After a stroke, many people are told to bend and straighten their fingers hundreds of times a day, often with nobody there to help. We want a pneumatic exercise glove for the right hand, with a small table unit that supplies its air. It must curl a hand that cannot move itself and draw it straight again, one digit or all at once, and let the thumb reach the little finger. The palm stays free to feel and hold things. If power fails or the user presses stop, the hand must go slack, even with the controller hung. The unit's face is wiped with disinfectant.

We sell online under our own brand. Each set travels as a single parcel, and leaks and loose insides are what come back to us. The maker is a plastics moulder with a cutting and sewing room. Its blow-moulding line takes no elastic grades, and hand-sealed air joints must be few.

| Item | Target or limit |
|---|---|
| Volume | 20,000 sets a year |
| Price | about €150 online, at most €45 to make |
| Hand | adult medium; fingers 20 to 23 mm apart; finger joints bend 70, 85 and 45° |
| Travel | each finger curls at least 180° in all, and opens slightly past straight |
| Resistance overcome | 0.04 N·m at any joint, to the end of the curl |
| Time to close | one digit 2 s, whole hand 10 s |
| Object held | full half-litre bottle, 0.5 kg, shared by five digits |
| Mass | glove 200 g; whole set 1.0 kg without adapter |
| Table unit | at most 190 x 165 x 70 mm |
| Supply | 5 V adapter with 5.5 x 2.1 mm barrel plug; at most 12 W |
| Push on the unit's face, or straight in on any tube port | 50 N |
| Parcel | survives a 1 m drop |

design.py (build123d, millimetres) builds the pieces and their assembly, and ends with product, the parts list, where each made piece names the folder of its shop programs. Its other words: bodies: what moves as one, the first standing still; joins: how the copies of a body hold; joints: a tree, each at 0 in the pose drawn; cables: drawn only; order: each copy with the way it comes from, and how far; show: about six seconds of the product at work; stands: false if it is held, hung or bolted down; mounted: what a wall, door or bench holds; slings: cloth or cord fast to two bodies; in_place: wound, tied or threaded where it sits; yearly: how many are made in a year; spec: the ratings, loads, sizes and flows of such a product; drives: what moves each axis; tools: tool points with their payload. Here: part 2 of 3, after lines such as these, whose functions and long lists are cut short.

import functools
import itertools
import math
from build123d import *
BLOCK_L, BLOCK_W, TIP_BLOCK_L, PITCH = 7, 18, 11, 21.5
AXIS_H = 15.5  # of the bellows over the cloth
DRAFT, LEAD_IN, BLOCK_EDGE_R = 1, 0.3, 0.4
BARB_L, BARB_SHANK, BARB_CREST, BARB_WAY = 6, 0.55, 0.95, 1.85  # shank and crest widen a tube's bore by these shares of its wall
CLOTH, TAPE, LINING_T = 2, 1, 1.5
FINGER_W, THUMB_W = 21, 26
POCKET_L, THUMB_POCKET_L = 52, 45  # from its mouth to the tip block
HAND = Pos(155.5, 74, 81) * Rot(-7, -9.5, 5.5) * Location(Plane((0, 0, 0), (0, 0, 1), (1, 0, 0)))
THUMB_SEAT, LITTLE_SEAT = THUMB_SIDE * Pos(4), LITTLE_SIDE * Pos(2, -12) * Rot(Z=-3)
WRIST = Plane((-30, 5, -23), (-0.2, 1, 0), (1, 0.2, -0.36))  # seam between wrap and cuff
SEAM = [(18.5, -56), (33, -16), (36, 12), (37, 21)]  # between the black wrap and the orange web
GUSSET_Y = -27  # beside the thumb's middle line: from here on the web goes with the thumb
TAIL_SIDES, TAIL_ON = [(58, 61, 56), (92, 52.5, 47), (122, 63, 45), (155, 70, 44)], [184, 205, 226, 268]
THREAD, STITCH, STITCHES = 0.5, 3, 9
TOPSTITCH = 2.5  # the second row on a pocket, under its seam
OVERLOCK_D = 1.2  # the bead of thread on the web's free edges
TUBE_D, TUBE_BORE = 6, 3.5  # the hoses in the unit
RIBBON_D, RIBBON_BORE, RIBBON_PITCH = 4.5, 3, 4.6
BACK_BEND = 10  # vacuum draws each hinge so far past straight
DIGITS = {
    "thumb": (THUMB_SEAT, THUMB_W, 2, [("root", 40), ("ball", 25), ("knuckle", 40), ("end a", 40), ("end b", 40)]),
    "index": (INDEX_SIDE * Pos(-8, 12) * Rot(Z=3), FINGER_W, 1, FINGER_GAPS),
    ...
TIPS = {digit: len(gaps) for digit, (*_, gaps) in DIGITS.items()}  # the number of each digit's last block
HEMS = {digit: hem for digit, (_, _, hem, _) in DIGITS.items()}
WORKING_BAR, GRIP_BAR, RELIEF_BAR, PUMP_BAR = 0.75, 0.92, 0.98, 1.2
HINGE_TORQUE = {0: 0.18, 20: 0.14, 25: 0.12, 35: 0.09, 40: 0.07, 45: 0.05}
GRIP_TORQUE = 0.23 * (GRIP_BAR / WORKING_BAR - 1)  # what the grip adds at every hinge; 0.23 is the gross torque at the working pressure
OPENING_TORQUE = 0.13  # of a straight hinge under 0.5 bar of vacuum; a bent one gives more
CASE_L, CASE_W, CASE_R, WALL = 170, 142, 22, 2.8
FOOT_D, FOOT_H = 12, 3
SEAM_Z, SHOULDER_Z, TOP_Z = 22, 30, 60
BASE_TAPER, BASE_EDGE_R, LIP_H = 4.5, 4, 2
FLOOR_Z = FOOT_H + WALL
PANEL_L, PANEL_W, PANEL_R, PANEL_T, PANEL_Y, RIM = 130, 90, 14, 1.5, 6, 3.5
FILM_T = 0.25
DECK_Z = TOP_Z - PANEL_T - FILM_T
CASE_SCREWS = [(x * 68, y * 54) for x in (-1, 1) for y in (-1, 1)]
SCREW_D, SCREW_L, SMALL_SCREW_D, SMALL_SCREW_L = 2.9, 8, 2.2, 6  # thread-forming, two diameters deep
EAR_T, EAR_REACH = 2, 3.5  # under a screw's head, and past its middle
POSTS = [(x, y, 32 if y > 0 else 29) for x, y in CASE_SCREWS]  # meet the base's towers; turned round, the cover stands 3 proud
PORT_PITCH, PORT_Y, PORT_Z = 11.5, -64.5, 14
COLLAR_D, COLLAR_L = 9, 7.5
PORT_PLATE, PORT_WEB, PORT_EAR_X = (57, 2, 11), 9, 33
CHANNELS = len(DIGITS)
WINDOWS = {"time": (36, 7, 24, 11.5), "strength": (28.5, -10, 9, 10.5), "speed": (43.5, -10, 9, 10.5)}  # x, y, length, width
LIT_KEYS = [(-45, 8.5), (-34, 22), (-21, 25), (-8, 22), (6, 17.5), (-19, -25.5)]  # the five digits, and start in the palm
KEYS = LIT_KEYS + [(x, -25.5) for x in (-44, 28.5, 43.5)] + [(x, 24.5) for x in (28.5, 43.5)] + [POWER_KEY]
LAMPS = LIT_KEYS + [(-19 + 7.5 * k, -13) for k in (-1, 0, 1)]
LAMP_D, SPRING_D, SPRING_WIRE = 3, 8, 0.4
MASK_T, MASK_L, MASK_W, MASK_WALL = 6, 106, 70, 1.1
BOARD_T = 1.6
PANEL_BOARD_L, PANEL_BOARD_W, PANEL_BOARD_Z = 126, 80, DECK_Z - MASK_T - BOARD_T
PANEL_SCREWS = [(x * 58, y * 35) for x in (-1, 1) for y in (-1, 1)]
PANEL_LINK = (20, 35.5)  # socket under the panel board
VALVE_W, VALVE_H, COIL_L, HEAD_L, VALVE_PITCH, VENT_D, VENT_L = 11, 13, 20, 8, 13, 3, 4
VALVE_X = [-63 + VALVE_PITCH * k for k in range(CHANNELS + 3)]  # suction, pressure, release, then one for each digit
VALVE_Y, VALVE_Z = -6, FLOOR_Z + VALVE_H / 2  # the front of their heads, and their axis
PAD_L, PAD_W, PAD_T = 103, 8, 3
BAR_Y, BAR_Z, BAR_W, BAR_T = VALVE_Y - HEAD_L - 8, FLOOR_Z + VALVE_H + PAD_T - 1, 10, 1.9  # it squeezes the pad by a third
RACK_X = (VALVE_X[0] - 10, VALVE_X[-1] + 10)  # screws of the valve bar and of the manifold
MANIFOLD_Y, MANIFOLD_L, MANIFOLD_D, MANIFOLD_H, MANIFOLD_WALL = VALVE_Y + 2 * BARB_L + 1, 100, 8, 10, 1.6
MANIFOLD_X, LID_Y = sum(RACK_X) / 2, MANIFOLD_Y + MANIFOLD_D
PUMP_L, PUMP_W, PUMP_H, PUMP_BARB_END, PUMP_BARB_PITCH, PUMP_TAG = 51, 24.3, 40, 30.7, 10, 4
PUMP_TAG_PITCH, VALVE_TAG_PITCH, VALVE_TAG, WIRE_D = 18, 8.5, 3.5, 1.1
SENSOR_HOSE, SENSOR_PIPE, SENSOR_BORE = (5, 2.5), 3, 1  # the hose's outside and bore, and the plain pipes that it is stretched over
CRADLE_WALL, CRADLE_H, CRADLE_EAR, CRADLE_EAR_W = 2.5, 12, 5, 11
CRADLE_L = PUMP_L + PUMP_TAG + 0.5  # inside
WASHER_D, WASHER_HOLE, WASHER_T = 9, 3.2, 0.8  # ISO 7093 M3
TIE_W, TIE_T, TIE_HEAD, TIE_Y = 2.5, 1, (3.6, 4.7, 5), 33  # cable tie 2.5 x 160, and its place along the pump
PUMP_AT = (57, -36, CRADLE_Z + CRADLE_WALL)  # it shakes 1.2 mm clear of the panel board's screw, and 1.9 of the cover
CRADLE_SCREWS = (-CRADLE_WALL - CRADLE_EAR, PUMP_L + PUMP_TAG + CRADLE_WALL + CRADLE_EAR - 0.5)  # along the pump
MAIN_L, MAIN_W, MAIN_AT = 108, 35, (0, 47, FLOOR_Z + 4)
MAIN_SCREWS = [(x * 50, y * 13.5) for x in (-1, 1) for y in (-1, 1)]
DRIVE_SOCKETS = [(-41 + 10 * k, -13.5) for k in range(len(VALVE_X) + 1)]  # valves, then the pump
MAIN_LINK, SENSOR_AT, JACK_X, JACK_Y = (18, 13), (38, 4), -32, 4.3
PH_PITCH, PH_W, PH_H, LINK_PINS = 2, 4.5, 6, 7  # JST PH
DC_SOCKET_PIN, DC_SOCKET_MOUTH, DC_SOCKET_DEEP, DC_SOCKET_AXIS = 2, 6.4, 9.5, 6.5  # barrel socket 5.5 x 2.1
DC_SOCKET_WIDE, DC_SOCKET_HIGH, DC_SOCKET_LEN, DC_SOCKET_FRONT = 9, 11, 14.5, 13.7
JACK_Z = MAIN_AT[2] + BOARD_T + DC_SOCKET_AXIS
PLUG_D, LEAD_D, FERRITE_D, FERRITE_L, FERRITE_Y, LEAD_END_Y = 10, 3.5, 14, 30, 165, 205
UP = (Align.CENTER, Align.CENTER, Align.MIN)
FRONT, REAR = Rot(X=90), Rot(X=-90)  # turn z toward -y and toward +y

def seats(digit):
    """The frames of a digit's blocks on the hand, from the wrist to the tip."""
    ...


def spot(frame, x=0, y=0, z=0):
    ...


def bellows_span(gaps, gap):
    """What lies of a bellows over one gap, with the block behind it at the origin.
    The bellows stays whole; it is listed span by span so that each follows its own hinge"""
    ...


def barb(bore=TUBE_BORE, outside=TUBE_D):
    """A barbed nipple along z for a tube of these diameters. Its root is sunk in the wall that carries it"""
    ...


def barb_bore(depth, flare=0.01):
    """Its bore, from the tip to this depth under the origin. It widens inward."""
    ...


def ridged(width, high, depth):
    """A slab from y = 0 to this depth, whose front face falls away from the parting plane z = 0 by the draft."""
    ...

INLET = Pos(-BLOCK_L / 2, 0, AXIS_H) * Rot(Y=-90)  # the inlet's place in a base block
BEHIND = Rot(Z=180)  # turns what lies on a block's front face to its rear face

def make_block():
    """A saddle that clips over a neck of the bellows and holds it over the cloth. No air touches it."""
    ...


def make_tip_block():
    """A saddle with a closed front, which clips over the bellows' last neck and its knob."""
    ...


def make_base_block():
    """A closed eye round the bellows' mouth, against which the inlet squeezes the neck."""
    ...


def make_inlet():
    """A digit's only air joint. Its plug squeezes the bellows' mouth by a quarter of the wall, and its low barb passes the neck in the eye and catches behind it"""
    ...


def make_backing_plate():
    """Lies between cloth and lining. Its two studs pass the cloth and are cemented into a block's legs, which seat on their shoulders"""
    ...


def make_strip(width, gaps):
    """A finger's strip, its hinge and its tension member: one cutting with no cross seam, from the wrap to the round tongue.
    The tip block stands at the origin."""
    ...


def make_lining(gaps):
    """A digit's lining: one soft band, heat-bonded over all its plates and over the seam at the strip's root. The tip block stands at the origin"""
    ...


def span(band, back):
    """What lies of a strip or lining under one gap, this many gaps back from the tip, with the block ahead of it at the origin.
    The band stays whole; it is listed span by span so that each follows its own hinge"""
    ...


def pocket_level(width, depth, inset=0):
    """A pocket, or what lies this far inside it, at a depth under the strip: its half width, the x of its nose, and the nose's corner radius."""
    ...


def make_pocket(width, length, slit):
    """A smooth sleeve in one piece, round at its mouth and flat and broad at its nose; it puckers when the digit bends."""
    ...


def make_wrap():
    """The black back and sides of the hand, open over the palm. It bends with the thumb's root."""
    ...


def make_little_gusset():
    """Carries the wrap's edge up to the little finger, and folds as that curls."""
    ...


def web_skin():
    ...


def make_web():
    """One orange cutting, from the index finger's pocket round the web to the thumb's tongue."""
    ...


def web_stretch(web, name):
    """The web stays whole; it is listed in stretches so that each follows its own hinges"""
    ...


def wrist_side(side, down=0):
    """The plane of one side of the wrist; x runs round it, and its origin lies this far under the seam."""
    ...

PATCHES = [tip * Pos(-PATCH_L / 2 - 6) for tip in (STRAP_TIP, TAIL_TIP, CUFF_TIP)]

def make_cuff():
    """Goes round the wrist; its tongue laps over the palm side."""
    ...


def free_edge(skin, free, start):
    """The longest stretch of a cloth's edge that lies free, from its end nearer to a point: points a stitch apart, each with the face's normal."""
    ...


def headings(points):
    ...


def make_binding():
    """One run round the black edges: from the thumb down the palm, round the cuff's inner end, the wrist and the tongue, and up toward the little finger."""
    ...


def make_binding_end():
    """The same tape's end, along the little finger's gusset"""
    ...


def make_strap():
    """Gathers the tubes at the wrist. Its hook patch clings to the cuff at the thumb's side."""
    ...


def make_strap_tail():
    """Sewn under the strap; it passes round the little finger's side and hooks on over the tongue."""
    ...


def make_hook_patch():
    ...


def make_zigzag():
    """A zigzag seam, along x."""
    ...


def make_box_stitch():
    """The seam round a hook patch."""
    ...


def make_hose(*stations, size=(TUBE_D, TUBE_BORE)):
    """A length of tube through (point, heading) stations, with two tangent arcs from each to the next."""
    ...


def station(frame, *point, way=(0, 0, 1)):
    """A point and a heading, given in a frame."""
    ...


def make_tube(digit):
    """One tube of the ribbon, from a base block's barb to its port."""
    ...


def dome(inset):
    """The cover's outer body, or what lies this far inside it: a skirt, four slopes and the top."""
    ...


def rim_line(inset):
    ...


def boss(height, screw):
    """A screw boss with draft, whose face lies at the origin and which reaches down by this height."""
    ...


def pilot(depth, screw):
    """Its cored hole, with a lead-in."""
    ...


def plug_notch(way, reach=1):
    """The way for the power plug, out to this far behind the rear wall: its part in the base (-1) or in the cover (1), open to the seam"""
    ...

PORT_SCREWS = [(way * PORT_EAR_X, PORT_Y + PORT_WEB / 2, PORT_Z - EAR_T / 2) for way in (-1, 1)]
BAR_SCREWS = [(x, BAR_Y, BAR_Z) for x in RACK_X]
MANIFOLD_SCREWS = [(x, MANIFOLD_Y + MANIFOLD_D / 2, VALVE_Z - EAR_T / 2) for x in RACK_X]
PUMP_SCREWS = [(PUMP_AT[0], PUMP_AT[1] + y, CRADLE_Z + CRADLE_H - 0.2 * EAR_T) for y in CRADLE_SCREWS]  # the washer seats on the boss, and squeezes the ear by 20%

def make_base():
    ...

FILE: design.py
def make_cover():
    body, room, envelope, rebate = dome(0), dome(WALL), dome(WALL / 2), rim_line(WALL / 2 - 0.1)
    board_top, notch = PANEL_BOARD_Z + BOARD_T, plug_notch(1)
    with BuildPart() as cover:
        add(body)
        add(room, mode=Mode.SUBTRACT)
        extrude(rebate, LIP_H + 0.3, dir=(0, 0, 1), mode=Mode.SUBTRACT)
        add(notch, mode=Mode.SUBTRACT)
        # Recess for the panel, and the opening under it
        with BuildSketch(Plane.XY.offset(DECK_Z)), Locations((0, PANEL_Y)):
            RectangleRounded(PANEL_L + 0.8, PANEL_W + 0.8, PANEL_R + 0.4)
        extrude(amount=TOP_Z - DECK_Z, mode=Mode.SUBTRACT)
        with BuildSketch(Plane.XY.offset(DECK_Z)), Locations((0, PANEL_Y)):
            RectangleRounded(MASK_L + 1, MASK_W + 1, 4.5)
        extrude(amount=-2 * WALL, mode=Mode.SUBTRACT)
        # Bosses for the panel board and for the case screws
        hung = [Pos(x, y + PANEL_Y, board_top) * Rot(X=180) for x, y in PANEL_SCREWS]
        add([place * boss(MASK_T - 1, SMALL_SCREW_D) for place in hung])
        add([place * pilot(MASK_T - 1, SMALL_SCREW_D) for place in hung], mode=Mode.SUBTRACT)
        posts = [Pos(post) * Rot(X=180) for post in POSTS]
        add([place * boss(TOP_Z - place.position.Z, SCREW_D) & envelope for place in posts])
        add([place * pilot(11 if place.position.Y < 0 else 15, SCREW_D) for place in posts], mode=Mode.SUBTRACT)
    return cover.part


def make_panel():
    """The touch face: one unbroken clear sheet, which can be wiped."""
    with BuildPart() as panel:
        with BuildSketch():
            RectangleRounded(PANEL_L, PANEL_W, PANEL_R)
        extrude(amount=PANEL_T)
    return panel.part


def make_panel_film():
    """Black film, sticky all over its top and round its underside's rim, that seals the panel into the cover. Displays and lamps shine through its openings."""
    with BuildPart() as film:
        with BuildSketch():
            RectangleRounded(PANEL_L, PANEL_W, PANEL_R)
            for x, y, length, width in WINDOWS.values():
                with Locations((x, y)):
                    RectangleRounded(length, width, 0.8, mode=Mode.SUBTRACT)
            with Locations(*LAMPS):
                Circle(LAMP_D / 2, mode=Mode.SUBTRACT)
        extrude(amount=FILM_T)
    return film.part


def mask_cells(wall):
    """The cells round the displays, the keys and the lamps, at the mask's top; with a wall, their outsides."""
    with BuildSketch(Plane.XY.offset(MASK_T)) as cells:
        for x, y, length, width in WINDOWS.values():
            with Locations((x, y)):
                RectangleRounded(length + 1 + 2 * wall, width + 1 + 2 * wall, 0.7 + wall)
        with Locations(*KEYS):
            Circle(SPRING_D / 2 + 0.5 + wall)
        with Locations(*LAMPS[len(LIT_KEYS):]):
            Circle(LAMP_D / 2 + 0.5 + wall)
    return cells.sketch


def make_light_mask():
    """Keeps each lamp's light to its own window, and backs the panel"""
    outsides, insides = mask_cells(MASK_WALL), mask_cells(0)
    with BuildPart() as mask:
        with BuildSketch(Plane.XY.offset(MASK_T)):
            RectangleRounded(MASK_L, MASK_W, 4)
        extrude(amount=-1.5)
        extrude(outsides, -MASK_T, taper=DRAFT)
        extrude(insides, -MASK_T, taper=DRAFT, mode=Mode.SUBTRACT)
    return mask.part


def make_board(length, width, screws, slots=()):
    """A bare circuit board"""
    with BuildPart() as board:
        with BuildSketch():
            RectangleRounded(length, width, 3)
            with Locations(*screws):
                Circle(SMALL_SCREW_D / 2 + 0.25, mode=Mode.SUBTRACT)
            for slot in slots:
                with Locations(slot):
                    SlotOverall(3, 1, mode=Mode.SUBTRACT)
        extrude(amount=BOARD_T)
    return board.part


def make_main_board():
    jack_legs = [Pos(JACK_X, JACK_Y) * leg for leg in (Pos(), Pos(0, 6), Pos(-4.7, 3) * Rot(Z=90))]
    return make_board(MAIN_L, MAIN_W, MAIN_SCREWS, jack_legs)


def make_panel_board():
    return make_board(PANEL_BOARD_L, PANEL_BOARD_W, PANEL_SCREWS)


# ======== Unit: air
def eared(reach, width):
    """A web in the parting plane, from y = 0 to this width, with a screw hole this far to each side."""
    with BuildPart() as web:
        with BuildSketch(Plane.XY.offset(-EAR_T / 2)), Locations((0, width / 2)):
            RectangleRounded(2 * (reach + EAR_REACH), width, 2)
            with GridLocations(2 * reach, 0, 2, 1):
                Circle(SCREW_D / 2 + 0.2, mode=Mode.SUBTRACT)
        extrude(amount=EAR_T)
    return web.part


def port_nipples(way):
    """The frames of the five nipples outside the case (-1) or inside it (1)."""
    return [Pos(k * PORT_PITCH) * (Pos(Y=PORT_WEB) * REAR if way > 0 else Pos(Y=-COLLAR_L) * FRONT) for k in range(-2, 3)]


def port_bores(way):
    """Their plain bores, which meet in the middle."""
    return [place * barb_bore((COLLAR_L + PORT_WEB) / 2, flare=0) for place in port_nipples(way)]


def make_port_block():
    """Five ports through the base's front wall. Its origin lies in the plate's front face."""
    length, thick, high = PORT_PLATE
    web, fronts, rears = eared(PORT_EAR_X, PORT_WEB), port_nipples(-1), port_nipples(1)
    hanging = (Align.CENTER, Align.CENTER, Align.MAX)
    with BuildPart() as block:
        with Locations(*fronts):
            Cylinder(COLLAR_D / 2, COLLAR_L + thick / 2, align=hanging)
        chamfer(block.edges().group_by(Axis.Y)[0], 0.8)
        with BuildSketch(), Locations((0, thick / 2)):
            Rectangle(length, thick)
        extrude(amount=high / 2, both=True, taper=DRAFT)
        add(web)
        with Locations(*rears):
            Cylinder(TUBE_D / 2, PORT_WEB - thick / 2, align=hanging)
        add([place * barb(RIBBON_BORE, RIBBON_D) for place in fronts] + [place * barb() for place in rears])
        add(port_bores(-1) + port_bores(1), mode=Mode.SUBTRACT)
    return block.part


def manifold_body(depth):
    body = ridged(MANIFOLD_L, MANIFOLD_H, depth)
    return body.fillet(3, body.edges().filter_by(Axis.Y))


def manifold_mouth(inset):
    """The trough's opening, or what lies this far inside it, on the plane y = 0."""
    back = MANIFOLD_WALL + inset
    with BuildSketch(Plane.XZ) as mouth:
        RectangleRounded(MANIFOLD_L - 2 * back, MANIFOLD_H - 2 * back, max(3 - back, 0.5))
    return mouth.sketch


MANIFOLD_NIPPLES = [Pos(x - MANIFOLD_X) * FRONT for x in VALVE_X]
SENSOR_TAP = Pos(VALVE_X[-1] - MANIFOLD_X, MANIFOLD_D / 2 + 0.5, MANIFOLD_H / 2)  # stands on the trough, clear of the main board's plugs
LID_NIPPLE = Pos(VALVE_X[0] - MANIFOLD_X, MANIFOLD_WALL) * REAR


def manifold_room():
    """The trough's inside, with the nipples' bores."""
    mouth = Pos(Y=MANIFOLD_D) * manifold_mouth(0)
    with BuildPart() as room:
        extrude(mouth, MANIFOLD_D - MANIFOLD_WALL, taper=DRAFT)
        add([place * barb_bore(MANIFOLD_WALL) for place in MANIFOLD_NIPPLES])
    return room.part


def make_manifold():
    """A trough with a nipple for each valve, and an upright pipe for the sensor's hose. Its origin lies in the front face"""
    body, room, web = manifold_body(MANIFOLD_D), manifold_room(), eared(RACK_X[1] - MANIFOLD_X, MANIFOLD_D)
    with BuildPart() as manifold:
        add([body, web, *(place * barb() for place in MANIFOLD_NIPPLES)])
        with Locations(SENSOR_TAP * Pos(Z=-MANIFOLD_WALL / 2)):
            Cone(SENSOR_PIPE / 2 + 0.1, SENSOR_PIPE / 2, BARB_L + MANIFOLD_WALL / 2, align=UP)
        with Locations(SENSOR_TAP * Pos(Z=-MANIFOLD_WALL - 0.5)):
            Cone(SENSOR_BORE / 2, SENSOR_BORE / 2 + 0.1, BARB_L + MANIFOLD_WALL + 0.5, align=UP, mode=Mode.SUBTRACT)
        add(room, mode=Mode.SUBTRACT)
    return manifold.part


def lid_bore():
    return LID_NIPPLE * barb_bore(MANIFOLD_WALL)


def make_manifold_lid():
    """Cemented into the trough by its tongue, with a nipple for the relief valve"""
    body, tongue, hollow = Pos(Y=MANIFOLD_WALL) * Rot(Z=180) * manifold_body(MANIFOLD_WALL), manifold_mouth(0.1), manifold_mouth(1.2)
    with BuildPart() as lid:
        add([body, LID_NIPPLE * barb()])
        extrude(tongue - hollow, 2, dir=(0, -1, 0))
        add(lid_bore(), mode=Mode.SUBTRACT)
    return lid.part


def make_valve_bar():
    """Presses the pad on the eight valves, which lie between the floor's ribs"""
    with BuildPart() as bar:
        with BuildSketch():
            RectangleRounded(RACK_X[1] - RACK_X[0] + BAR_W, BAR_W, 2)
            with GridLocations(RACK_X[1] - RACK_X[0], 0, 2, 1):
                Circle(SCREW_D / 2 + 0.25, mode=Mode.SUBTRACT)
        extrude(amount=BAR_T)
    return bar.part


def make_valve_pad():
    """Soft foam, drawn at its free thickness, that takes up the valves' unequal heights"""
    with BuildPart() as pad:
        with BuildSketch():
            RectangleRounded(PAD_L, PAD_W, 1)
        extrude(amount=PAD_T)
    return pad.part


def make_cradle():
    """A soft cup that grips the pump and keeps its shaking from the case. Its origin is the pump's"""
    length, rim = CRADLE_L, CRADLE_H - CRADLE_WALL
    with BuildPart() as cradle:
        with BuildSketch(Plane.XY.offset(rim)), Locations((0, length / 2)):
            RectangleRounded(PUMP_W + 2 * CRADLE_WALL, length + 2 * CRADLE_WALL, CRADLE_WALL + 0.5)
        extrude(amount=-CRADLE_H, taper=DRAFT)
        with BuildSketch(Plane.XY.offset(rim)):
            with Locations((0, sum(CRADLE_SCREWS) / 2)):
                SlotCenterToCenter(CRADLE_SCREWS[1] - CRADLE_SCREWS[0], CRADLE_EAR_W, rotation=90)
            with Locations(*((0, y) for y in CRADLE_SCREWS)):
                Circle(1.05 * SCREW_D + 0.1, mode=Mode.SUBTRACT)
        extrude(amount=-EAR_T)
        with BuildSketch(), Locations((0, length / 2)):
            RectangleRounded(PUMP_W - 0.4, length, 0.5)
        extrude(amount=rim, mode=Mode.SUBTRACT)
        # The tie runs in a groove, clear of the floor
        with Locations((0, TIE_Y, -CRADLE_WALL)):
            Box(2 * PUMP_W, TIE_W + 1, TIE_T + 0.4, align=UP, mode=Mode.SUBTRACT)
    return cradle.part


# ======== Bought parts, modelled to their outer sizes
def pipe(d, bore, depth):
    """A plain nipple along z, and its bore down to a depth."""
    return Solid.make_cylinder(d / 2, BARB_L), Pos(Z=-depth) * Solid.make_cylinder(bore / 2, BARB_L + depth)


def make_pump():
    """Diaphragm pump. The origin lies under its head's far face, and the motor points along +y"""
    nipples = [Pos(way * PUMP_BARB_PITCH / 2, PUMP_BARB_END - BARB_L, PUMP_H - 2.3) * REAR for way in (-1, 1)]
    with BuildPart() as pump:
        Box(PUMP_W, 20, PUMP_W, align=(Align.CENTER, Align.MIN, Align.MIN))
        with Locations((0, 0, PUMP_W)):
            Box(PUMP_W, PUMP_BARB_END - BARB_L, PUMP_H - PUMP_W, align=(Align.CENTER, Align.MIN, Align.MIN))
        with Locations(Pos(0, 20, PUMP_W / 2) * REAR):
            Cylinder(PUMP_W / 2 - 0.05, PUMP_L - 20, align=UP)
            Cylinder(3.2, PUMP_L - 18, align=UP)
        with Locations((0, PUMP_L + PUMP_TAG / 2, PUMP_W / 2)), GridLocations(PUMP_TAG_PITCH, 0, 2, 1):
            Box(2.5, PUMP_TAG, 0.5)
        with Locations((0, PUMP_W / 2, PUMP_H)), GridLocations(19, 19, 2, 2):
            Hole(2, 1)
        for shape, mode in zip(pipe(4, 2.2, 6), (Mode.ADD, Mode.SUBTRACT)):
            add([place * shape for place in nipples], mode=mode)
    return pump.part


def make_pump_tie():
    """Drawn tight round the motor and the cradle. Its origin is the pump's"""
    flank, rim, low, radius = PUMP_W / 2 + CRADLE_WALL, CRADLE_H - CRADLE_WALL, TIE_T + 0.4 - CRADLE_WALL, PUMP_W / 2 - 0.05
    touch = math.acos(radius / math.hypot(flank, rim - PUMP_W / 2)) + math.atan2(rim - PUMP_W / 2, flank)
    u, v = radius * math.cos(touch), PUMP_W / 2 + radius * math.sin(touch)
    with BuildPart() as tie:
        with BuildSketch(Plane.XZ.offset(-TIE_Y - TIE_W / 2)) as loop:
            with BuildLine():
                Polyline((u, v), (flank, rim), (flank, low), (-flank, low), (-flank, rim), (-u, v))
                ThreePointArc((-u, v), (0, PUMP_W / 2 + radius), (u, v))
            bundle = make_face()
            offset(loop.sketch_local, TIE_T)
            add(bundle, mode=Mode.SUBTRACT)
        extrude(amount=TIE_W)
        with Locations((flank + TIE_T / 2, TIE_Y, rim / 2)):
            Box(*TIE_HEAD, align=(Align.MIN, Align.CENTER, Align.CENTER))
    return tie.part


def make_washer():
    with BuildPart() as washer:
        Cylinder(WASHER_D / 2, WASHER_T, align=UP)
        Hole(WASHER_HOLE / 2)
    return washer.part


def make_valve(ports):
    """Solenoid valve. With three ports, the top nipple is open to the vent at rest, and to the front nipple when the coil is on.
    With two, the nipples are open to each other at rest, and shut when the coil is on"""
    side = Pos(0, -HEAD_L / 2, VALVE_W / 2)
    with BuildPart() as valve:
        Box(VALVE_W - 1, HEAD_L, VALVE_W, align=(Align.CENTER, Align.MAX, Align.CENTER))
        with Locations((0, -HEAD_L - COIL_L / 2)):
            Box(VALVE_W, COIL_L, VALVE_H)
            Box(VALVE_W, COIL_L - 2, VALVE_H - 2, mode=Mode.SUBTRACT)
            Cylinder(VALVE_W / 2 - 0.5, COIL_L - 2, rotation=(90, 0, 0))
        with Locations((0, -HEAD_L - 0.5, VALVE_H / 2)), GridLocations(VALVE_TAG_PITCH, 0, 2, 1):
            Box(1.6, 1, VALVE_TAG, align=UP)
        add([REAR * barb(), side * barb()])
        add([REAR * barb_bore(HEAD_L / 2 + 1), side * barb_bore(VALVE_W / 2 - 0.5)], mode=Mode.SUBTRACT)
        if ports == 3:
            with Locations(Pos(Y=-HEAD_L - COIL_L - VENT_L) * REAR):
                Cylinder(VENT_D / 2, VENT_L, align=UP)
                Cylinder(0.8, VENT_L + 4, align=UP, mode=Mode.SUBTRACT)
    return valve.part


def make_relief_valve():
    """Its nipple points along -z"""
    with BuildPart() as valve:
        Cylinder(4, 14, align=UP)
        add(Rot(X=180) * barb())
        add(Rot(X=180) * barb_bore(4), mode=Mode.SUBTRACT)
        with Locations((0, 0, 14)):
            Hole(1, 4)
    return valve.part


def make_silencer():
    """A felt-filled rubber cup that is stretched over a valve's vent"""
    with BuildPart() as cup:
        Cylinder(3, VENT_L, align=UP)
        with Locations((0, 0, VENT_L)):
            Cylinder(4.5, 9, align=UP)
        Cylinder(VENT_D / 2 - 0.3, VENT_L + 4, align=UP, mode=Mode.SUBTRACT)
    return cup.part


def make_sensor():
    with BuildPart() as sensor:
        Box(7, 7, 3.5, align=UP)
        for shape, mode in zip(pipe(SENSOR_PIPE, SENSOR_BORE, 2), (Mode.ADD, Mode.SUBTRACT)):
            add(Pos(Z=3.5) * shape, mode=mode)
    return sensor.part


def make_sleeve():
    """A short hose between two nipples"""
    with BuildPart() as sleeve:
        with BuildSketch(Plane.XY.offset(0.5)):
            Circle(TUBE_D / 2)
            Circle(TUBE_BORE / 2, mode=Mode.SUBTRACT)
        extrude(amount=2 * BARB_L)
    return sleeve.part


def make_socket(pins):
    """JST PH header, with the slot for the plug's key"""
    with BuildPart() as socket:
        Box(PH_PITCH * pins + 1.9, PH_W, PH_H, align=UP)
        with Locations((0, 0, 1.5)):
            Box(PH_PITCH * pins + 0.8, PH_W - 1.1, PH_H, align=UP, mode=Mode.SUBTRACT)
        with Locations((0, -PH_W / 2, 1.5)):
            Box(1.2, 2, PH_H, align=UP, mode=Mode.SUBTRACT)
    return socket.part


def make_plug(pins):
    """JST PH plug, as it sits in its header"""
    with BuildPart() as plug:
        with Locations((0, 0, 1.5)):
            Box(PH_PITCH * pins + 0.84, PH_W - 1.06, PH_H + 0.5, align=UP)
        with Locations((0, 0.7 - PH_W / 2, 1.5)):
            Box(1, 1.4, PH_H, align=UP)
    return plug.part


def make_dc_socket():
    """Barrel socket 5.5 x 2.1. The origin is its centre pin's terminal, and the plug enters from -y"""
    mouth = Pos(0, -DC_SOCKET_FRONT, DC_SOCKET_AXIS) * REAR
    with BuildPart() as socket:
        with Locations((0, -DC_SOCKET_FRONT)):
            Box(DC_SOCKET_WIDE, 3.5, DC_SOCKET_HIGH, align=(Align.CENTER, Align.MIN, Align.MIN))
            Box(DC_SOCKET_WIDE, DC_SOCKET_LEN, DC_SOCKET_AXIS, align=(Align.CENTER, Align.MIN, Align.MIN))
        with Locations(mouth):
            Cylinder(4, DC_SOCKET_LEN, align=UP)
            Cylinder(DC_SOCKET_MOUTH / 2, DC_SOCKET_DEEP, align=UP, mode=Mode.SUBTRACT)
        with Locations(mouth * Pos(Z=1)):
            Cylinder(DC_SOCKET_PIN / 2, DC_SOCKET_DEEP, align=UP)
    return socket.part


def make_power_lead():
    """The adapter's lead, with its plug 5.5 x 2.1 and its ferrite."""
    wall = MAIN_AT[1] + JACK_Y + DC_SOCKET_FRONT + 1  # the plug's shoulder
    lying = (0, FERRITE_Y - FERRITE_L, FERRITE_D / 2 - JACK_Z)
    with BuildPart() as lead:
        with Locations(Pos(Y=wall) * FRONT):
            Cylinder(5.5 / 2, DC_SOCKET_DEEP, align=UP)
        with Locations(Pos(Y=wall - DC_SOCKET_DEEP) * REAR):
            Cylinder(DC_SOCKET_PIN / 2 - 0.02, 9, align=UP, mode=Mode.SUBTRACT)
        with Locations(Pos(Y=wall) * REAR):
            Cylinder(PLUG_D / 2, 18, align=UP)
            Cone(4, 2.5, 27, align=UP)
        with BuildLine():
            Spline((0, wall + 26, 0), lying, tangents=[(0, 1, 0), (0, 1, 0)])
            Line(lying, (0, LEAD_END_Y, lying[2]))
        with BuildSketch(Plane.XZ.offset(-wall - 26)):
            Circle(LEAD_D / 2)
        sweep()
        with Locations(Pos(0, FERRITE_Y, lying[2]) * REAR):
            Cylinder(FERRITE_D / 2 - 0.6, FERRITE_L)
            Cylinder(2.6, FERRITE_L + 18)
            with Locations(*((0, 0, 4.2 * k) for k in range(-3, 4))):
                Cylinder(FERRITE_D / 2, 2.6)
            with Locations(*((0, 0, way * (FERRITE_L / 2 + run)) for way in (-1, 1) for run in (3, 7))):
                Cylinder(3.8, 2)
    return lead.part


def make_display(length, width):
    with BuildPart() as display:
        Box(length, width, MASK_T - 0.2, align=UP)
    return display.part


def make_touch_spring():
    """Carries a key's field from the board to the panel. It is drawn as fitted, 2 shorter than free"""
    with BuildPart() as spring:
        with BuildSketch():
            Circle(SPRING_D / 2)
            Circle(SPRING_D / 2 - SPRING_WIRE, mode=Mode.SUBTRACT)
        extrude(amount=MASK_T)
    return spring.part


def make_screw(d, length):
    """Pan-head thread-forming screw"""
    with BuildPart() as screw:
        Cylinder(0.95 * d, 0.83 * d, align=UP)
        fillet(screw.edges().sort_by(Axis.Z)[-1], 0.35 * d)
        with Locations((0, 0, -length)):
            Cone(0.1 * d, d / 2, 0.8 * d, align=UP)
        Cylinder(d / 2, length - 0.8 * d, align=(Align.CENTER, Align.CENTER, Align.MAX))
        with Locations((0, 0, 0.83 * d)):
            Box(d, 0.2 * d, 0.9 * d, mode=Mode.SUBTRACT)
            Box(0.2 * d, d, 0.9 * d, mode=Mode.SUBTRACT)
    return screw.part


def make_foot():
    with BuildPart() as foot:
        Cone(FOOT_D / 2 - 1, FOOT_D / 2, FOOT_H, align=(Align.CENTER, Align.CENTER, Align.MAX))
    return foot.part


def off_nipple(frame):
    """The two stations of a hose's end on a nipple that stands along a frame's z."""
    return [station(frame, 0, 0, run) for run in (0.5, BARB_L + 0.5)]


def onto_nipple(frame):
    return [(point, -way) for point, way in off_nipple(frame)[::-1]]


def valve_top(k):
    return Pos(VALVE_X[k], VALVE_Y - HEAD_L / 2, VALVE_Z + VALVE_W / 2)


def make_finger_hose(k):
    """From a digit's valve to its port"""
    x, port = VALVE_X[k - CHANNELS], (k - 2) * PORT_PITCH
    crown = ((x, VALVE_Y - 17, VALVE_Z + 26), (0, -1, 0))
    return make_hose(*off_nipple(valve_top(k - CHANNELS)), crown, *onto_nipple(Pos(port, PORT_Y + PORT_WEB, PORT_Z) * REAR))


def make_pump_hose(k):
    """From the pump's inlet (0) or outlet (1) to its reversing valve"""
    nipple = Pos(PUMP_AT) * Pos((0.5 - k) * PUMP_BARB_PITCH, PUMP_BARB_END - BARB_L, PUMP_H - 2.3) * REAR
    lane, high = 18 - 9 * k, VALVE_Z + 28
    return make_hose(*off_nipple(nipple), ((36, lane, high + 2), (-1, 0, -0.1)), ((VALVE_X[k] + 20, lane, high), (-1, 0, 0)), *onto_nipple(valve_top(k)))


MAIN_TOP, PANEL_TOP = Pos(MAIN_AT) * Pos(Z=BOARD_T), Pos(0, PANEL_Y, PANEL_BOARD_Z + BOARD_T)


def make_sensor_hose():
    """From the pipe on the manifold, over the drive plugs and under the pump's hoses, down to the sensor"""
    tap, sensor, bend = Pos(MANIFOLD_X, MANIFOLD_Y, VALVE_Z) * SENSOR_TAP, MAIN_TOP * Pos(*SENSOR_AT, 3.5), 2 * SENSOR_HOSE[0]
    rise = spot(tap, z=BARB_L + 0.5)
    fall = Vector(sensor.position.X, sensor.position.Y, rise.Z)
    across, up = (fall - rise).normalized(), Vector(0, 0, bend)
    crown = [(rise + up + across * bend, across), (fall + up - across * bend, across), (fall, (0, 0, -1))]
    return make_hose(*off_nipple(tap), *crown, onto_nipple(sensor)[-1], size=SENSOR_HOSE)

# ======== Where the copies lie
def digit_pieces(digit):
    """The pieces of a digit as (role, number of the block that it stands on, name of the piece). A span of cloth goes by the block ahead of it."""
    last, hem = TIPS[digit], HEMS[digit]
    kind = "Thumb" if digit == "thumb" else "Finger"
    rows = [("inlet", 0, "Inlet"), ("block", 0, "Base block"), *(("block", k, "Block") for k in range(1, last)), ("block", last, "Tip block")]
    rows += [("plate", k, "Backing plate") for k in range(last + 1)]
    rows += [("bellows", 0, "Bellows mouth"), *(("bellows", k, "Bellows") for k in range(1, last - 1)), ("bellows", last - 1, "Bellows tip")]
    rows += [("lining", k, "Lining end" if k in (1, last) else "Lining") for k in range(1, last + 1)]
    rows += [("strip", hem + 1, f"{kind} strip root"), *(("strip", k, f"{kind} strip") for k in range(hem + 2, last))]
    return [*rows, ("strip", last, f"{kind} tongue"), ("pocket", last, f"{kind} pocket")]


SEATED, COPY = {}, {}  # of each piece its places; of each (digit, role, block) its copy
for digit in DIGITS:
    for role, k, name in digit_pieces(digit):
        SEATED.setdefault(name, []).append(HAND * (seats(digit)[0] * BEHIND if (role, k) == ("lining", 1) else seats(digit)[k]))
        COPY[digit, role, k] = f"{name}-{len(SEATED[name])}"
LONG_GAPS, FINGER_SPANS = TIPS["middle"], TIPS["middle"] - HEMS["middle"]


def on_seam(stretch):
    """A frame at the corner of the seam between wrap and web; x runs along one stretch of it."""
    start, end = (Vector(point) for point in SEAM[stretch:stretch + 2])
    return THUMB_SEAT * Location(Plane(SEAM[1], end - start, (0, 0, 1)))


ON_WRIST = HAND * Location(WRIST)
ZIGZAGS = [HAND * on_seam(0) * Pos(-STITCH * STITCHES / 2 - 0.6), HAND * on_seam(1) * Pos(STITCH * STITCHES / 2 + 0.6), ON_WRIST * Location(wrist_side(TAIL_SIDES[1], 15.5)) * Pos(-7) * Rot(Z=-12)]
VALVES = [Pos(x, VALVE_Y, VALVE_Z) for x in VALVE_X]
RELIEF_NIPPLE = Pos(MANIFOLD_X, LID_Y, VALVE_Z) * LID_NIPPLE
DRIVE_PLUGS = [MAIN_TOP * Pos(place) for place in DRIVE_SOCKETS]
LINK_PLUGS = [MAIN_TOP * Pos(MAIN_LINK), PANEL_TOP * Pos(*PANEL_LINK, -BOARD_T) * Rot(X=180)]
CASE_SCREW_SEATS = [Pos(x, y, z - EAR_T) * Rot(X=180) for x, y, z in POSTS]
INNER_SCREW_SEATS = [Pos(place) * Pos(Z=t) for places, t in ((PORT_SCREWS, EAR_T), (MANIFOLD_SCREWS, EAR_T), (BAR_SCREWS, BAR_T), (PUMP_SCREWS, WASHER_T)) for place in places]
SMALL_SCREW_SEATS = [MAIN_TOP * Pos(place) for place in MAIN_SCREWS] + [PANEL_TOP * Pos(x, y, -BOARD_T) * Rot(X=180) for x, y in PANEL_SCREWS]

if __name__ == "__main__":
    web, patch, zigzag, box_stitch = make_web(), make_hook_patch(), make_zigzag(), make_box_stitch()
    inlet, plate, block, base_block, tip_block = make_inlet(), make_backing_plate(), make_block(), make_base_block(), make_tip_block()
    bellows_mouth, bellows, bellows_tip = (bellows_span(LONG_GAPS, gap) for gap in (0, 1, LONG_GAPS - 1))
    strip, lining, pocket = make_strip(FINGER_W, FINGER_SPANS), make_lining(LONG_GAPS), make_pocket(FINGER_W, POCKET_L, slit=True)
    strip_root, strip_span, tongue = span(strip, FINGER_SPANS - 1), span(strip, 1), span(strip, 0)
    lining_span, lining_end = span(lining, 1), span(lining, 0)
    reversing_valve, shut_off_valve, sleeve, silencer, foot = make_valve(3), make_valve(2), make_sleeve(), make_silencer(), make_foot()
    socket, plug, link_socket, link_plug = make_socket(2), make_plug(2), make_socket(LINK_PINS), make_plug(LINK_PINS)
    digit_display, touch_spring = make_display(*WINDOWS["speed"][2:]), make_touch_spring()
    screw, small_screw, washer = make_screw(SCREW_D, SCREW_L), make_screw(SMALL_SCREW_D, SMALL_SCREW_L), make_washer()
    assembly = Compound(children=[
        Pos() * make_base(),  # Base-1
        Pos() * make_cover(),  # Cover-1
        Pos(0, PANEL_Y, TOP_Z - PANEL_T) * make_panel(),  # Panel-1
        Pos(0, PANEL_Y, DECK_Z) * make_panel_film(),  # Panel film-1
        PANEL_TOP * make_light_mask(),  # Light mask-1
        Pos(0, PANEL_Y, PANEL_BOARD_Z) * make_panel_board(),  # Panel board-1
        PANEL_TOP * Pos(WINDOWS["time"][:2]) * make_display(*WINDOWS["time"][2:]),  # Time display-1
        *[PANEL_TOP * Pos(WINDOWS[name][:2]) * digit_display for name in ("strength", "speed")],  # Level display
        *[PANEL_TOP * Pos(key) * touch_spring for key in KEYS],  # Touch spring
        Pos(MAIN_AT) * make_main_board(),  # Main board-1
        MAIN_TOP * Pos(SENSOR_AT) * make_sensor(),  # Pressure sensor-1
        MAIN_TOP * Pos(JACK_X, JACK_Y) * Rot(Z=180) * make_dc_socket(),  # DC socket-1
        Pos(MAIN_AT[0] + JACK_X, 0, JACK_Z) * make_power_lead(),  # Power lead-1
        *[place * socket for place in DRIVE_PLUGS],  # Drive socket
        *[place * plug for place in DRIVE_PLUGS],  # Drive plug
        *[place * link_socket for place in LINK_PLUGS],  # Link socket
        *[place * link_plug for place in LINK_PLUGS],  # Link plug
        Pos(PUMP_AT) * make_pump(),  # Pump-1
        Pos(PUMP_AT) * make_cradle(),  # Pump cradle-1
        Pos(PUMP_AT) * make_pump_tie(),  # Pump tie-1
        *[Pos(place) * washer for place in PUMP_SCREWS],  # Washer
        *[place * reversing_valve for place in VALVES[:2]],  # Reversing valve
        *[place * shut_off_valve for place in VALVES[2:]],  # Holding valve
        Pos(MANIFOLD_X, BAR_Y, BAR_Z) * make_valve_bar(),  # Valve bar-1
        Pos(MANIFOLD_X, BAR_Y, BAR_Z - PAD_T) * make_valve_pad(),  # Valve pad-1
        *[place * Pos(Y=-HEAD_L - COIL_L - 0.5) * FRONT * silencer for place in VALVES[:2]],  # Silencer
        Pos(MANIFOLD_X, MANIFOLD_Y, VALVE_Z) * make_manifold(),  # Manifold-1
        Pos(MANIFOLD_X, LID_Y, VALVE_Z) * make_manifold_lid(),  # Manifold lid-1
        *[place * sleeve for place in [*(seat * REAR for seat in VALVES), RELIEF_NIPPLE]],  # Short hose
        RELIEF_NIPPLE * Pos(Z=2 * BARB_L + 1) * make_relief_valve(),  # Relief valve-1
        Pos(0, PORT_Y, PORT_Z) * make_port_block(),  # Port block-1
        Pos() * make_pump_hose(0),  # Suction hose-1
        Pos() * make_pump_hose(1),  # Pressure hose-1
        Pos() * make_sensor_hose(),  # Sensor hose-1
        Pos() * make_finger_hose(0),  # Little hose-1
        Pos() * make_finger_hose(1),  # Ring hose-1
        Pos() * make_finger_hose(2),  # Middle hose-1
        Pos() * make_finger_hose(3),  # Index hose-1
        Pos() * make_finger_hose(4),  # Thumb hose-1
        *[place * screw for place in INNER_SCREW_SEATS + CASE_SCREW_SEATS],  # Screw
        *[place * small_screw for place in SMALL_SCREW_SEATS],  # Board screw
        *[Pos(x, y, FOOT_H) * foot for x, y in CASE_SCREWS],  # Foot
        Pos() * make_tube("thumb"),  # Thumb tube-1
        Pos() * make_tube("index"),  # Index tube-1
        Pos() * make_tube("middle"),  # Middle tube-1
        Pos() * make_tube("ring"),  # Ring tube-1
        Pos() * make_tube("little"),  # Little tube-1
        HAND * make_wrap(),  # Wrap-1
        HAND * make_little_gusset(),  # Little gusset-1
        HAND * web_stretch(web, "tail"),  # Web tail-1
        HAND * web_stretch(web, "web"),  # Web-1
        HAND * web_stretch(web, "gusset"),  # Thumb gusset-1
        ON_WRIST * make_cuff(),  # Cuff-1
        HAND * make_binding(),  # Binding-1
        HAND * make_binding_end(),  # Binding end-1
        ON_WRIST * make_strap(),  # Strap-1
        ON_WRIST * make_strap_tail(),  # Strap tail-1
        *[ON_WRIST * place * patch for place in PATCHES],  # Hook patch
        *[ON_WRIST * place * box_stitch for place in PATCHES[:2]],  # Box stitch
        *[place * zigzag for place in ZIGZAGS],  # Zigzag seam
        *[place * plate for place in SEATED["Backing plate"]],  # Backing plate
        *[place * base_block for place in SEATED["Base block"]],  # Base block
        *[place * block for place in SEATED["Block"]],  # Block
        *[place * tip_block for place in SEATED["Tip block"]],  # Tip block
        *[place * INLET * inlet for place in SEATED["Inlet"]],  # Inlet
        *[place * Pos(Z=AXIS_H) * bellows_mouth for place in SEATED["Bellows mouth"]],  # Bellows mouth
        *[place * Pos(Z=AXIS_H) * bellows for place in SEATED["Bellows"]],  # Bellows
        *[place * Pos(Z=AXIS_H) * bellows_tip for place in SEATED["Bellows tip"]],  # Bellows tip
        *[place * lining_span for place in SEATED["Lining"]],  # Lining
        *[place * lining_end for place in SEATED["Lining end"]],  # Lining end
        *[place * strip_root for place in SEATED["Finger strip root"]],  # Finger strip root
        *[place * strip_span for place in SEATED["Finger strip"]],  # Finger strip
        *[place * tongue for place in SEATED["Finger tongue"]],  # Finger tongue
        *[place * pocket for place in SEATED["Finger pocket"]],  # Finger pocket
        HAND * web_stretch(web, "root"),  # Thumb strip root-1
        HAND * web_stretch(web, "strip"),  # Thumb strip-1
        HAND * web_stretch(web, "tongue"),  # Thumb tongue-1
        SEATED["Thumb pocket"][0] * make_pocket(THUMB_W, THUMB_POCKET_L, slit=False),  # Thumb pocket-1
    ])


# ======== Product
def copies(name, first, last=None):
    """Names of a piece's copies: 1 to first, or first to last."""
    return [f"{name}-{k}" for k in (range(first, last + 1) if last else range(1, first + 1))]


def xyz(vector):
    return [round(c, 4) for c in vector]


def heading(frame, *way):
    return xyz(station(frame, 0, 0, 0, way=way)[1])


def body_of(digit, block):
    """The body that carries a block: the hand, or the link that is named after the hinge behind it."""
    return ["hand", *(f"{digit} {gap[0]}" for gap in DIGITS[digit][3][:block] if gap)][-1]


# Each hinge as (name, digit, the block behind it, its travel)
HINGES = [(body_of(digit, k + 1), digit, k, gap[1]) for digit, (*_, gaps) in DIGITS.items() for k, gap in enumerate(gaps) if gap]
BODIES = {"hand": [], **{name: [] for name, *_ in HINGES}, "thumb ball": ["Thumb gusset-1", "Zigzag seam-2"], "index knuckle b": ["Web tail-1"]}
for (digit, role, k), copy in COPY.items():
    BODIES[body_of(digit, k - (role == "pocket"))].append(copy)
VALVE_COPIES = [*copies("Reversing valve", 2), *copies("Holding valve", CHANNELS + 1)]


def under(digit, block):
    """The cloth on which a block stands, and which spans the gap behind it."""
    return COPY.get((digit, "strip", block), "Thumb gusset-1" if (digit, block) == ("thumb", HEMS["thumb"]) else "Wrap-1")


def bending(digit, gap):
    """The cloth that bends in a gap: its strip, or at the thumb's root and ball, which have none, its lining."""
    return COPY.get((digit, "strip", gap + 1), COPY[digit, "lining", gap + 1])


def hinge(name, digit, gap, travel):
    """Its axis lies in the middle of the strip, or where the lining is bonded to the wrap."""
    seat, depth = HAND * seats(digit)[gap], CLOTH / 2 if gap >= HEMS[digit] else CLOTH
    return {
        "name": name, "type": "hinge", "on": body_of(digit, gap), "moves": name, "range": [-BACK_BEND, travel], "flexes": bending(digit, gap),
        "at": xyz(spot(seat, PITCH / 2, 0, -depth)), "axis": heading(seat, 0, 1, 0),
    }


def digit_joins(digit):
    last, hem, joins = TIPS[digit], HEMS[digit], [[COPY[digit, "inlet", 0], COPY[digit, "bellows", 0], "press"]]
    for k in range(last + 1):
        block, plate = COPY[digit, "block", k], COPY[digit, "plate", k]
        joins += [[plate, block, "glue"], [block, under(digit, k), "glue"]]
        joins += [[COPY[digit, "bellows", j], block, "snap" if k else "press"] for j in (k - 1, k) if 0 <= j < last]
        joins += [[COPY[digit, "lining", j], plate, "glue"] for j in (k, k + 1) if 0 < j <= last]
        if hem < k < last:
            joins.append([block, under(digit, k + 1), "glue"])
    joins += [[under(digit, hem), under(digit, hem + 1), "sew"], [COPY[digit, "lining", hem + 1], under(digit, hem + 1), "glue"]]
    return joins + [[COPY[digit, "pocket", last], under(digit, k), "sew"] for k in range(last - 2, last + 1)]


def put(names, way=(0, 0, 1), travel=60):
    return {"put": [names] if isinstance(names, str) else names, "from": list(way), "travel": travel}


def threaded(*names):
    return [{"put": [name], "in_place": "threaded"} for name in names]


def sewing_steps(digit):
    """The strip is sewn on. While it still lies open, the plates go through its holes and the lining is bonded over them; then the pocket is sewn on."""
    seat, last = HAND * seats(digit)[0], TIPS[digit]
    up = Vector(heading(seat, 0, 0, 1))
    return [
        *(put(COPY[digit, "strip", k], up, 25) for k in range(HEMS[digit] + 1, last + 1)),
        put([COPY[digit, "plate", k] for k in range(last + 1)], -up, 12),
        *(put(COPY[digit, "lining", k], -up, 8) for k in range(1, last + 1)),
        put(COPY[digit, "pocket", last], heading(seat, 1, 0, 0), 80),
    ]


def actuator_steps(digit):
    """The base block goes over the bellows' mouth, the inlet is pressed in, and the joint is tested for leaks. The other blocks are clipped over
    their necks. The actuator is then cemented onto the studs from outside, with the glove on a last."""
    seat, last = HAND * seats(digit)[0], TIPS[digit]
    ahead, up = Vector(heading(seat, 1, 0, 0)), heading(seat, 0, 0, 1)
    steps = [{"put": [COPY[digit, "bellows", 0]]}, *(put(COPY[digit, "bellows", k], ahead, 20) for k in range(1, last))]
    steps += [put(COPY[digit, role, 0], -ahead, 20) for role in ("block", "inlet")]
    steps.append(put([COPY[digit, "block", k] for k in range(1, last + 1)], up, 30))
    return [{"group": digit, "steps": steps}, put(f"@{digit}", up)]


def lead(*stations, finish):
    return {"d": WIRE_D, "finish": finish, "through": [["hand", xyz(point), list(way)] for point, way in stations]}


def drive_leads():
    """The red and the black lead of each valve and of the pump, from its plug to its tags."""
    leads, plug_top, high = [], PH_H + 2, FLOOR_Z + VALVE_H + VALVE_TAG + 3.5
    for way, finish in ((-1, "red plastic"), (1, "black plastic")):
        pins = [spot(plug, way * PH_PITCH / 2, 0, plug_top) for plug in DRIVE_PLUGS]
        for pin, valve in zip(pins, VALVES):
            tag = spot(valve, way * VALVE_TAG_PITCH / 2, -HEAD_L, VALVE_H / 2 + VALVE_TAG - 1)
            leads.append(lead((pin, (0, 0, 1)), ((pin.X, pin.Y - 8, high), (0, -1, 0)), ((tag.X, LID_Y, high), (0, -1, 0)), (tag, (0, -1, 0)), finish=finish))
        tag = spot(Pos(PUMP_AT), way * PUMP_TAG_PITCH / 2, PUMP_L + PUMP_TAG, PUMP_W / 2)
        leads.append(lead((pins[-1], (0, 0, 1)), (((pins[-1].X + tag.X) / 2, pins[-1].Y - 2, high), (1, -0.3, 0)), (tag, (0, -1, 0)), finish=finish))
    return leads


def link_core(k, colour):
    """One core of the lead between the boards. Its loop, some 120 mm long, lets the cover be laid beside the base with the plugs in."""
    rank = k - LINK_PINS // 2
    main, panel = (spot(plug, z=PH_H + 2) + Vector(rank * PH_PITCH, 0) for plug in LINK_PLUGS)
    middle, spread = (main + panel) / 2, rank * (WIRE_D + 0.2)
    loop = [((-4, main.Y - 3, middle.Z - 3 + spread), (-1, 0, 0)), ((-36 + spread, middle.Y - 2, middle.Z + 1), (0, -1, 0.3)), ((-4, panel.Y, middle.Z + 4 - spread), (1, 0, 0))]
    return lead((main, (0, 0, 1)), *loop, (panel, (0, 0, 1)), finish=f"{colour} plastic")


def pocket_seam(digit, drop):
    """A row of the stitching that joins a pocket to its strip, this far under the strip: up one edge, round the nose and down the other."""
    last, mouth = TIPS[digit], -(THUMB_POCKET_L if digit == "thumb" else POCKET_L)
    half, nose, corner = pocket_level(DIGITS[digit][1], drop, -THREAD / 2)
    edge = [(last - 2, mouth), *((k, (k - last) * PITCH) for k in range(last - 2, last + 1)), (last, nose - corner)]
    front = [(last, nose, way * (half - corner), (0, -1, 0)) for way in (1, -1)]
    rows = [*((k, x, half, (1, 0, 0)) for k, x in edge), *front, *((k, x, -half, (-1, 0, 0)) for k, x in edge[::-1])]
    through = [[body_of(digit, k), *map(xyz, station(HAND * seats(digit)[last], x, y, -CLOTH - drop, way=way))] for k, x, y, way in rows]
    return {"d": THREAD, "finish": THREAD_COLOUR, "through": through}


def web_body(point):
    """The body with which a point of the web's edge moves: that of the block beside it."""
    digit = "thumb" if spot(THUMB_SEAT.inverse(), *point).Y > GUSSET_Y else "index"
    return body_of(digit, round(spot(seats(digit)[0].inverse(), *point).X / PITCH - 0.05))


def overlock(way):
    """The thread on a free edge of the web, which runs on from the thumb pocket's seam: round the nub (1), or to the index finger's pocket (-1)."""
    def free(point):
        on_thumb, on_index = (spot(seats(digit)[0].inverse(), *point) for digit in ("thumb", "index"))
        past_seam, before_pocket = on_thumb.X > SEAM[-1][0], abs(on_thumb.Y) > THUMB_W / 2 + 0.1
        return way * on_thumb.Y > 0 and past_seam and before_pocket and on_index.Y > FINGER_W / 2 + 0.01

    points = [point for point, _ in free_edge(web_skin(), free, WRIST.origin)]
    through = [[web_body(point), *map(xyz, station(HAND, *point, way=along))] for point, along in zip(points, headings(points))]
    return {"d": OVERLOCK_D, "finish": THREAD_COLOUR, "through": through}


def pose(**curl):
    """Joint values at which each digit stands at this share of its travel."""
    return {name: round(travel * curl.get(digit, 0), 1) for name, digit, _, travel in HINGES}


def angles(**digits):
    """Joint values from the angles of some digits' hinges; the other digits are straight."""
    return pose() | {name: angle for digit, row in digits.items() for name, angle in zip((n for n, d, *_ in HINGES if d == digit), row)}


def made(name, material, finish, **more):
    return {name: {"folder": name.lower().replace(" ", "_"), "material": material, "finish": finish, **more}}


def bought(name, what, material, finish, grams, **more):
    return {name: {"bought": what, "material": material, "finish": finish, "grams": grams, **more}}


ORANGE, BLACK_CLOTH, THREAD_COLOUR, BLACK = "#f58220 fabric", "black fabric", "#c8501a fabric", "black plastic"
LINK_CORES = ["black", "red", "white", "yellow", "green", "blue", "orange"]
TUBES = {f"{digit.capitalize()} tube": digit for digit in DIGITS}
HOSES = ["Suction hose", "Pressure hose", "Sensor hose", *(f"{digit.capitalize()} hose" for digit in DIGITS)]
PIECES = [
    made("Base", "ABS", "#2a2c31 plastic"),
    made("Cover", "ABS", "#6db4ee plastic"),
    made("Panel", "acrylic", "clear"),
    made("Panel film", "PET", BLACK),
    made("Light mask", "ABS", BLACK),
    made("Panel board", "FR4", "green"),
    made("Main board", "FR4", "green"),
    made("Pump cradle", "silicone", "grey rubber"),
    made("Valve bar", "galvanised steel DX51D", "zinc steel"),
    made("Valve pad", "foam", "black rubber"),
    made("Manifold", "ABS", "white plastic"),
    made("Manifold lid", "ABS", "white plastic"),
    made("Port block", "acetal (POM)", BLACK),
    *(made(name, "fabric", BLACK_CLOTH, flexible=True) for name in ("Wrap", "Little gusset", "Cuff", "Hook patch", "Lining", "Lining end")),
    *(made(name, "fabric", ORANGE, flexible=True) for name in ("Web", "Web tail", "Thumb gusset", "Strap", "Strap tail")),
    *(made(name, "ABS", BLACK) for name in ("Base block", "Block", "Tip block", "Backing plate")),
    made("Inlet", "acetal (POM)", BLACK),
    *(made(name, "TPU", BLACK, flexible=True) for name in ("Bellows mouth", "Bellows", "Bellows tip")),
    *(made(name, "fabric", ORANGE, flexible=True) for name in SEATED if name.startswith(("Finger", "Thumb"))),
    bought("Time display", "LED display module 24 x 11.5, 3 digits, common anode", "PC", "#9db7ee plastic", 2),
    bought("Level display", "LED display module 9 x 10.5, 1 digit, common anode", "PC", "#9db7ee plastic", 0.7),
    bought("Touch spring", "touch key spring 8 x 8 free", "spring steel", "nickel", 0.15),
    bought("Pressure sensor", "gauge pressure sensor XGZP6859D, -100 to 100 kPa, 3.3 V", "PA6", BLACK, 0.5),
    bought("DC socket", "DC barrel socket 5.5 x 2.1, for boards, 24 V 2.5 A", "PA6", BLACK, 1.5),
    bought("Power lead", "lead of a 5 V 3 A adapter, with plug 5.5 x 2.1 and ferrite", "PVC", BLACK, 22),
    bought("Drive socket", "JST B2B-PH-K header", "PA6", "white plastic", 0.1),
    bought("Drive plug", "JST PHR-2 plug", "PA6", "white plastic", 0.1),
    bought("Link socket", "JST B7B-PH-K header", "PA6", "white plastic", 0.3),
    bought("Link plug", "JST PHR-7 plug", "PA6", "white plastic", 0.3),
    bought("Pump", f"diaphragm air pump, size 370, 5 V 4 W, 3 l/min free, +{100 * PUMP_BAR:.0f} and -60 kPa shut", "PA6", "light grey plastic", 71),
    bought("Pump tie", "cable tie 2.5 x 160, nylon, 80 N", "PA6", "white plastic", 0.45, flexible=True),
    bought("Washer", "large washer ISO7093 M3, 9 x 0.8, zinc steel", "mild steel S235", "zinc steel", 0.35),
    bought("Reversing valve", "3/2 solenoid air valve 5 V 1 W, -100 to 100 kPa", "steel DC01", "zinc steel", 13),
    bought("Holding valve", "2/2 solenoid air valve, normally open, 5 V 1 W, 150 kPa either way", "steel DC01", "zinc steel", 13),
    bought("Silencer", "push-on air filter and silencer 3 mm", "silicone", "white rubber", 0.6),
    bought("Relief valve", f"air relief valve {100 * RELIEF_BAR:.0f} kPa +0/-5%, set and sealed, 1 l/min", "acetal (POM)", "white plastic", 1.5),
    bought("Short hose", "silicone hose 6 x 3.5", "silicone", "white rubber", 0.3, flexible=True, tube=TUBE_D),
    *(bought(name, "silicone hose 6 x 3.5", "silicone", "white rubber", 3.3 if name.startswith(("Suction", "Pressure")) else 1.5, flexible=True, tube=TUBE_D) for name in HOSES if name != "Sensor hose"),
    bought("Sensor hose", "silicone hose 5 x 2.5", "silicone", "white rubber", 1.1, flexible=True, tube=SENSOR_HOSE[0]),
    *(bought(name, "TPE ribbon tube 4.5 x 3", "TPE", "black rubber", 5.3, flexible=True, tube=RIBBON_D) for name in TUBES),
    *(bought(name, "fold-over elastic tape 12 mm, by the metre", "fabric", BLACK_CLOTH, grams, flexible=True) for name, grams in (("Binding", 2), ("Binding end", 0.2))),
    *(bought(name, "polyester sewing thread", "fabric", THREAD_COLOUR, 0.02, flexible=True) for name in ("Box stitch", "Zigzag seam")),
    {"Screw": {"bought": "TAPPING 2.9x8"}, "Board screw": {"bought": "TAPPING 2.2x6"}, "Foot": {"bought": "FOOT 12x3", "finish": "black rubber"}},
]

product = {
    "name": "Pneumatic hand rehabilitation glove with table unit",
    "yearly": 20000,
    "pieces": {name: piece for entry in PIECES for name, piece in entry.items()},
    "bodies": BODIES,
    "joins": [
        # The pegs are solvent-cemented in the blocks, ABS in ABS, and the blocks' feet are bonded to the cloth with polyurethane adhesive
        *(join for digit in DIGITS for join in digit_joins(digit)),
        *([a, b, "sew"] for a, b in [
            ("Web-1", "Wrap-1"), ("Web-1", under("index", 3)), ("Thumb gusset-1", "Wrap-1"), *(("Web tail-1", under("index", k)) for k in (3, 5)),
            *((edge, cloth) for edge in ("Little gusset-1", "Binding end-1") for cloth in ("Wrap-1", under("little", 3))), ("Binding-1", "Wrap-1"),
            ("Cuff-1", "Wrap-1"), ("Binding-1", "Cuff-1"), ("Strap-1", "Strap tail-1"),
            ("Hook patch-1", "Strap-1"), ("Hook patch-2", "Strap tail-1"), ("Hook patch-3", "Cuff-1"),
            ("Box stitch-1", "Strap-1"), ("Box stitch-2", "Strap tail-1"), ("Zigzag seam-3", "Strap tail-1"),
            ("Zigzag seam-1", "Wrap-1"), ("Zigzag seam-1", "Web-1"), ("Zigzag seam-2", "Thumb gusset-1"),
        ]),
        ["Hook patch-1", "Cuff-1", "sew"], ["Hook patch-2", "Cuff-1", "sew"],
        *([f"{name}-1", end, "press"] for name, digit in TUBES.items() for end in (COPY[digit, "inlet", 0], "Port block-1")),
        *([f"{digit.capitalize()} hose-1", end, "press"] for k, digit in enumerate(DIGITS) for end in (VALVE_COPIES[-1 - k], "Port block-1")),
        *([f"{name}-1", end, "press"] for name, ends in zip(HOSES, [("Pump-1", VALVE_COPIES[0]), ("Pump-1", VALVE_COPIES[1]), ("Manifold-1", "Pressure sensor-1")]) for end in ends),
        *([hose, end, "press"] for hose, valve in zip(copies("Short hose", len(VALVES)), VALVE_COPIES) for end in (valve, "Manifold-1")),
        ["Short hose-9", "Manifold lid-1", "press"], ["Short hose-9", "Relief valve-1", "press"],
        ["Silencer-1", VALVE_COPIES[0], "press"], ["Silencer-2", VALVE_COPIES[1], "press"],
        ["Manifold lid-1", "Manifold-1", "glue"], ["Valve pad-1", "Valve bar-1", "glue"],
        ["Pump-1", "Pump cradle-1", "clamp"], ["Pump tie-1", "Pump-1", "tie"], ["Pump tie-1", "Pump cradle-1", "tie"],
        *([name, "Main board-1", "solder"] for name in [*copies("Drive socket", len(DRIVE_SOCKETS)), "Link socket-1", "Pressure sensor-1", "DC socket-1"]),
        *([name, "Panel board-1", "solder"] for name in [*copies("Touch spring", len(KEYS)), *copies("Level display", 2), "Time display-1", "Link socket-2"]),
        ["Power lead-1", "DC socket-1", "press"],
        *([f"{kind} plug-{k}", f"{kind} socket-{k}", "press"] for kind, count in (("Drive", len(DRIVE_SOCKETS)), ("Link", 2)) for k in range(1, count + 1)),
        ["Panel-1", "Panel film-1", "glue"], ["Panel film-1", "Cover-1", "glue"], ["Light mask-1", "Panel board-1", "glue"],
        *([name, "Base-1", "glue"] for name in copies("Foot", 4)),
    ],
    "joints": [hinge(*row) for row in HINGES],
    "slings": [
        *([COPY[digit, "pocket", last], body_of(digit, last - 2), body_of(digit, last)] for digit, last in TIPS.items()),
        *([COPY[digit, "bellows", k], body_of(digit, k), name] for name, digit, k, _ in HINGES),
        *([COPY[digit, "lining", k + 1], body_of(digit, k), name] for name, digit, k, _ in HINGES if k >= HEMS[digit]),
        ["Web-1", "hand", "index knuckle b"], ["Web tail-1", "index knuckle b", "index middle a"], ["Thumb gusset-1", "hand", "thumb ball"],
        ["Wrap-1", "hand", "thumb root"], *([edge, "hand", "little knuckle b"] for edge in ("Little gusset-1", "Binding end-1")),
    ],
    # Peak is a hinge's closing torque when straight, and rated the least that it gives between straight and the end of its travel, gripping or opening.
    # Bent folds buckle at 0.64 bar of vacuum, more than the pump gives. One digit closes in 1.7 s, and the whole hand, with 0.25 l of air, in 7.6 s.
    "drives": [
        {"joint": name, "by": [COPY[digit, "bellows", k], bending(digit, k)], "rated": round(min(HINGE_TORQUE[travel] + GRIP_TORQUE, OPENING_TORQUE), 3), "peak": HINGE_TORQUE[0], "speed": 20}
        for name, digit, k, travel in HINGES
    ],
    # A full half-litre bottle, shared by five digits
    "tools": [{"on": COPY[digit, "block", len(seats(digit)) - 1], "at": xyz(spot(HAND * seats(digit)[-1], z=-CLOTH)), "payload_kg": 0.1} for digit in DIGITS],
    # +5V: from the adapter (5 V, 3 A) through the DC socket and a 2.5 A fuse; 2.2 A while the pump runs and six valves pull in.
    #   After 0.1 s the valves are held at half their voltage by PWM, which leaves 1.3 A and 6.5 W, and warms the case by 17 K.
    # DRIVE: from +5V through an IRF7404, for the pump and all valves.
    # +3V3: from an AMS1117 on each board, 40 mA, for the controller and the pressure sensor, and for the touch chips.
    # Pump, 0.8 A: low-side AO3400A with PWM and a flyback diode, on drive plug 9 and its two leads.
    # Valves, 0.2 A each: one low-side AO3400A and flyback diode each, on drive plugs 1 to 8 and their leads. Valve 1 puts the pump's
    #   inlet on the manifold (fingers open), valve 2 its outlet (fingers close), and valve 3 shuts the manifold off from the room.
    #   Valves 4 to 8 shut one digit each off from the manifold, so that it keeps its vacuum or pressure while another digit moves.
    # Pressure sensor: on the main board's I2C bus. Buzzer: a piezo on an AO3400A, discharged by 1 k.
    # Keys, lamps and displays: on the panel board, through the seven-core link lead.
    # Stop: the power key has its own chip and its own core, RUN, and cuts DRIVE without the controller or its bus. So does a loose
    #   link plug; timer and watchdog cut it through ENABLE. Valves 3 to 8 then fall open, and every digit vents and springs straight.
    # The controller's firmware, on which PWM, timer and pressure control rest, is left out
    "cables": [
        *drive_leads(),
        *(link_core(k, colour) for k, colour in enumerate(LINK_CORES)),
        *(pocket_seam(digit, drop) for digit in DIGITS for drop in (0, TOPSTITCH)),
        overlock(1), overlock(-1),
    ],
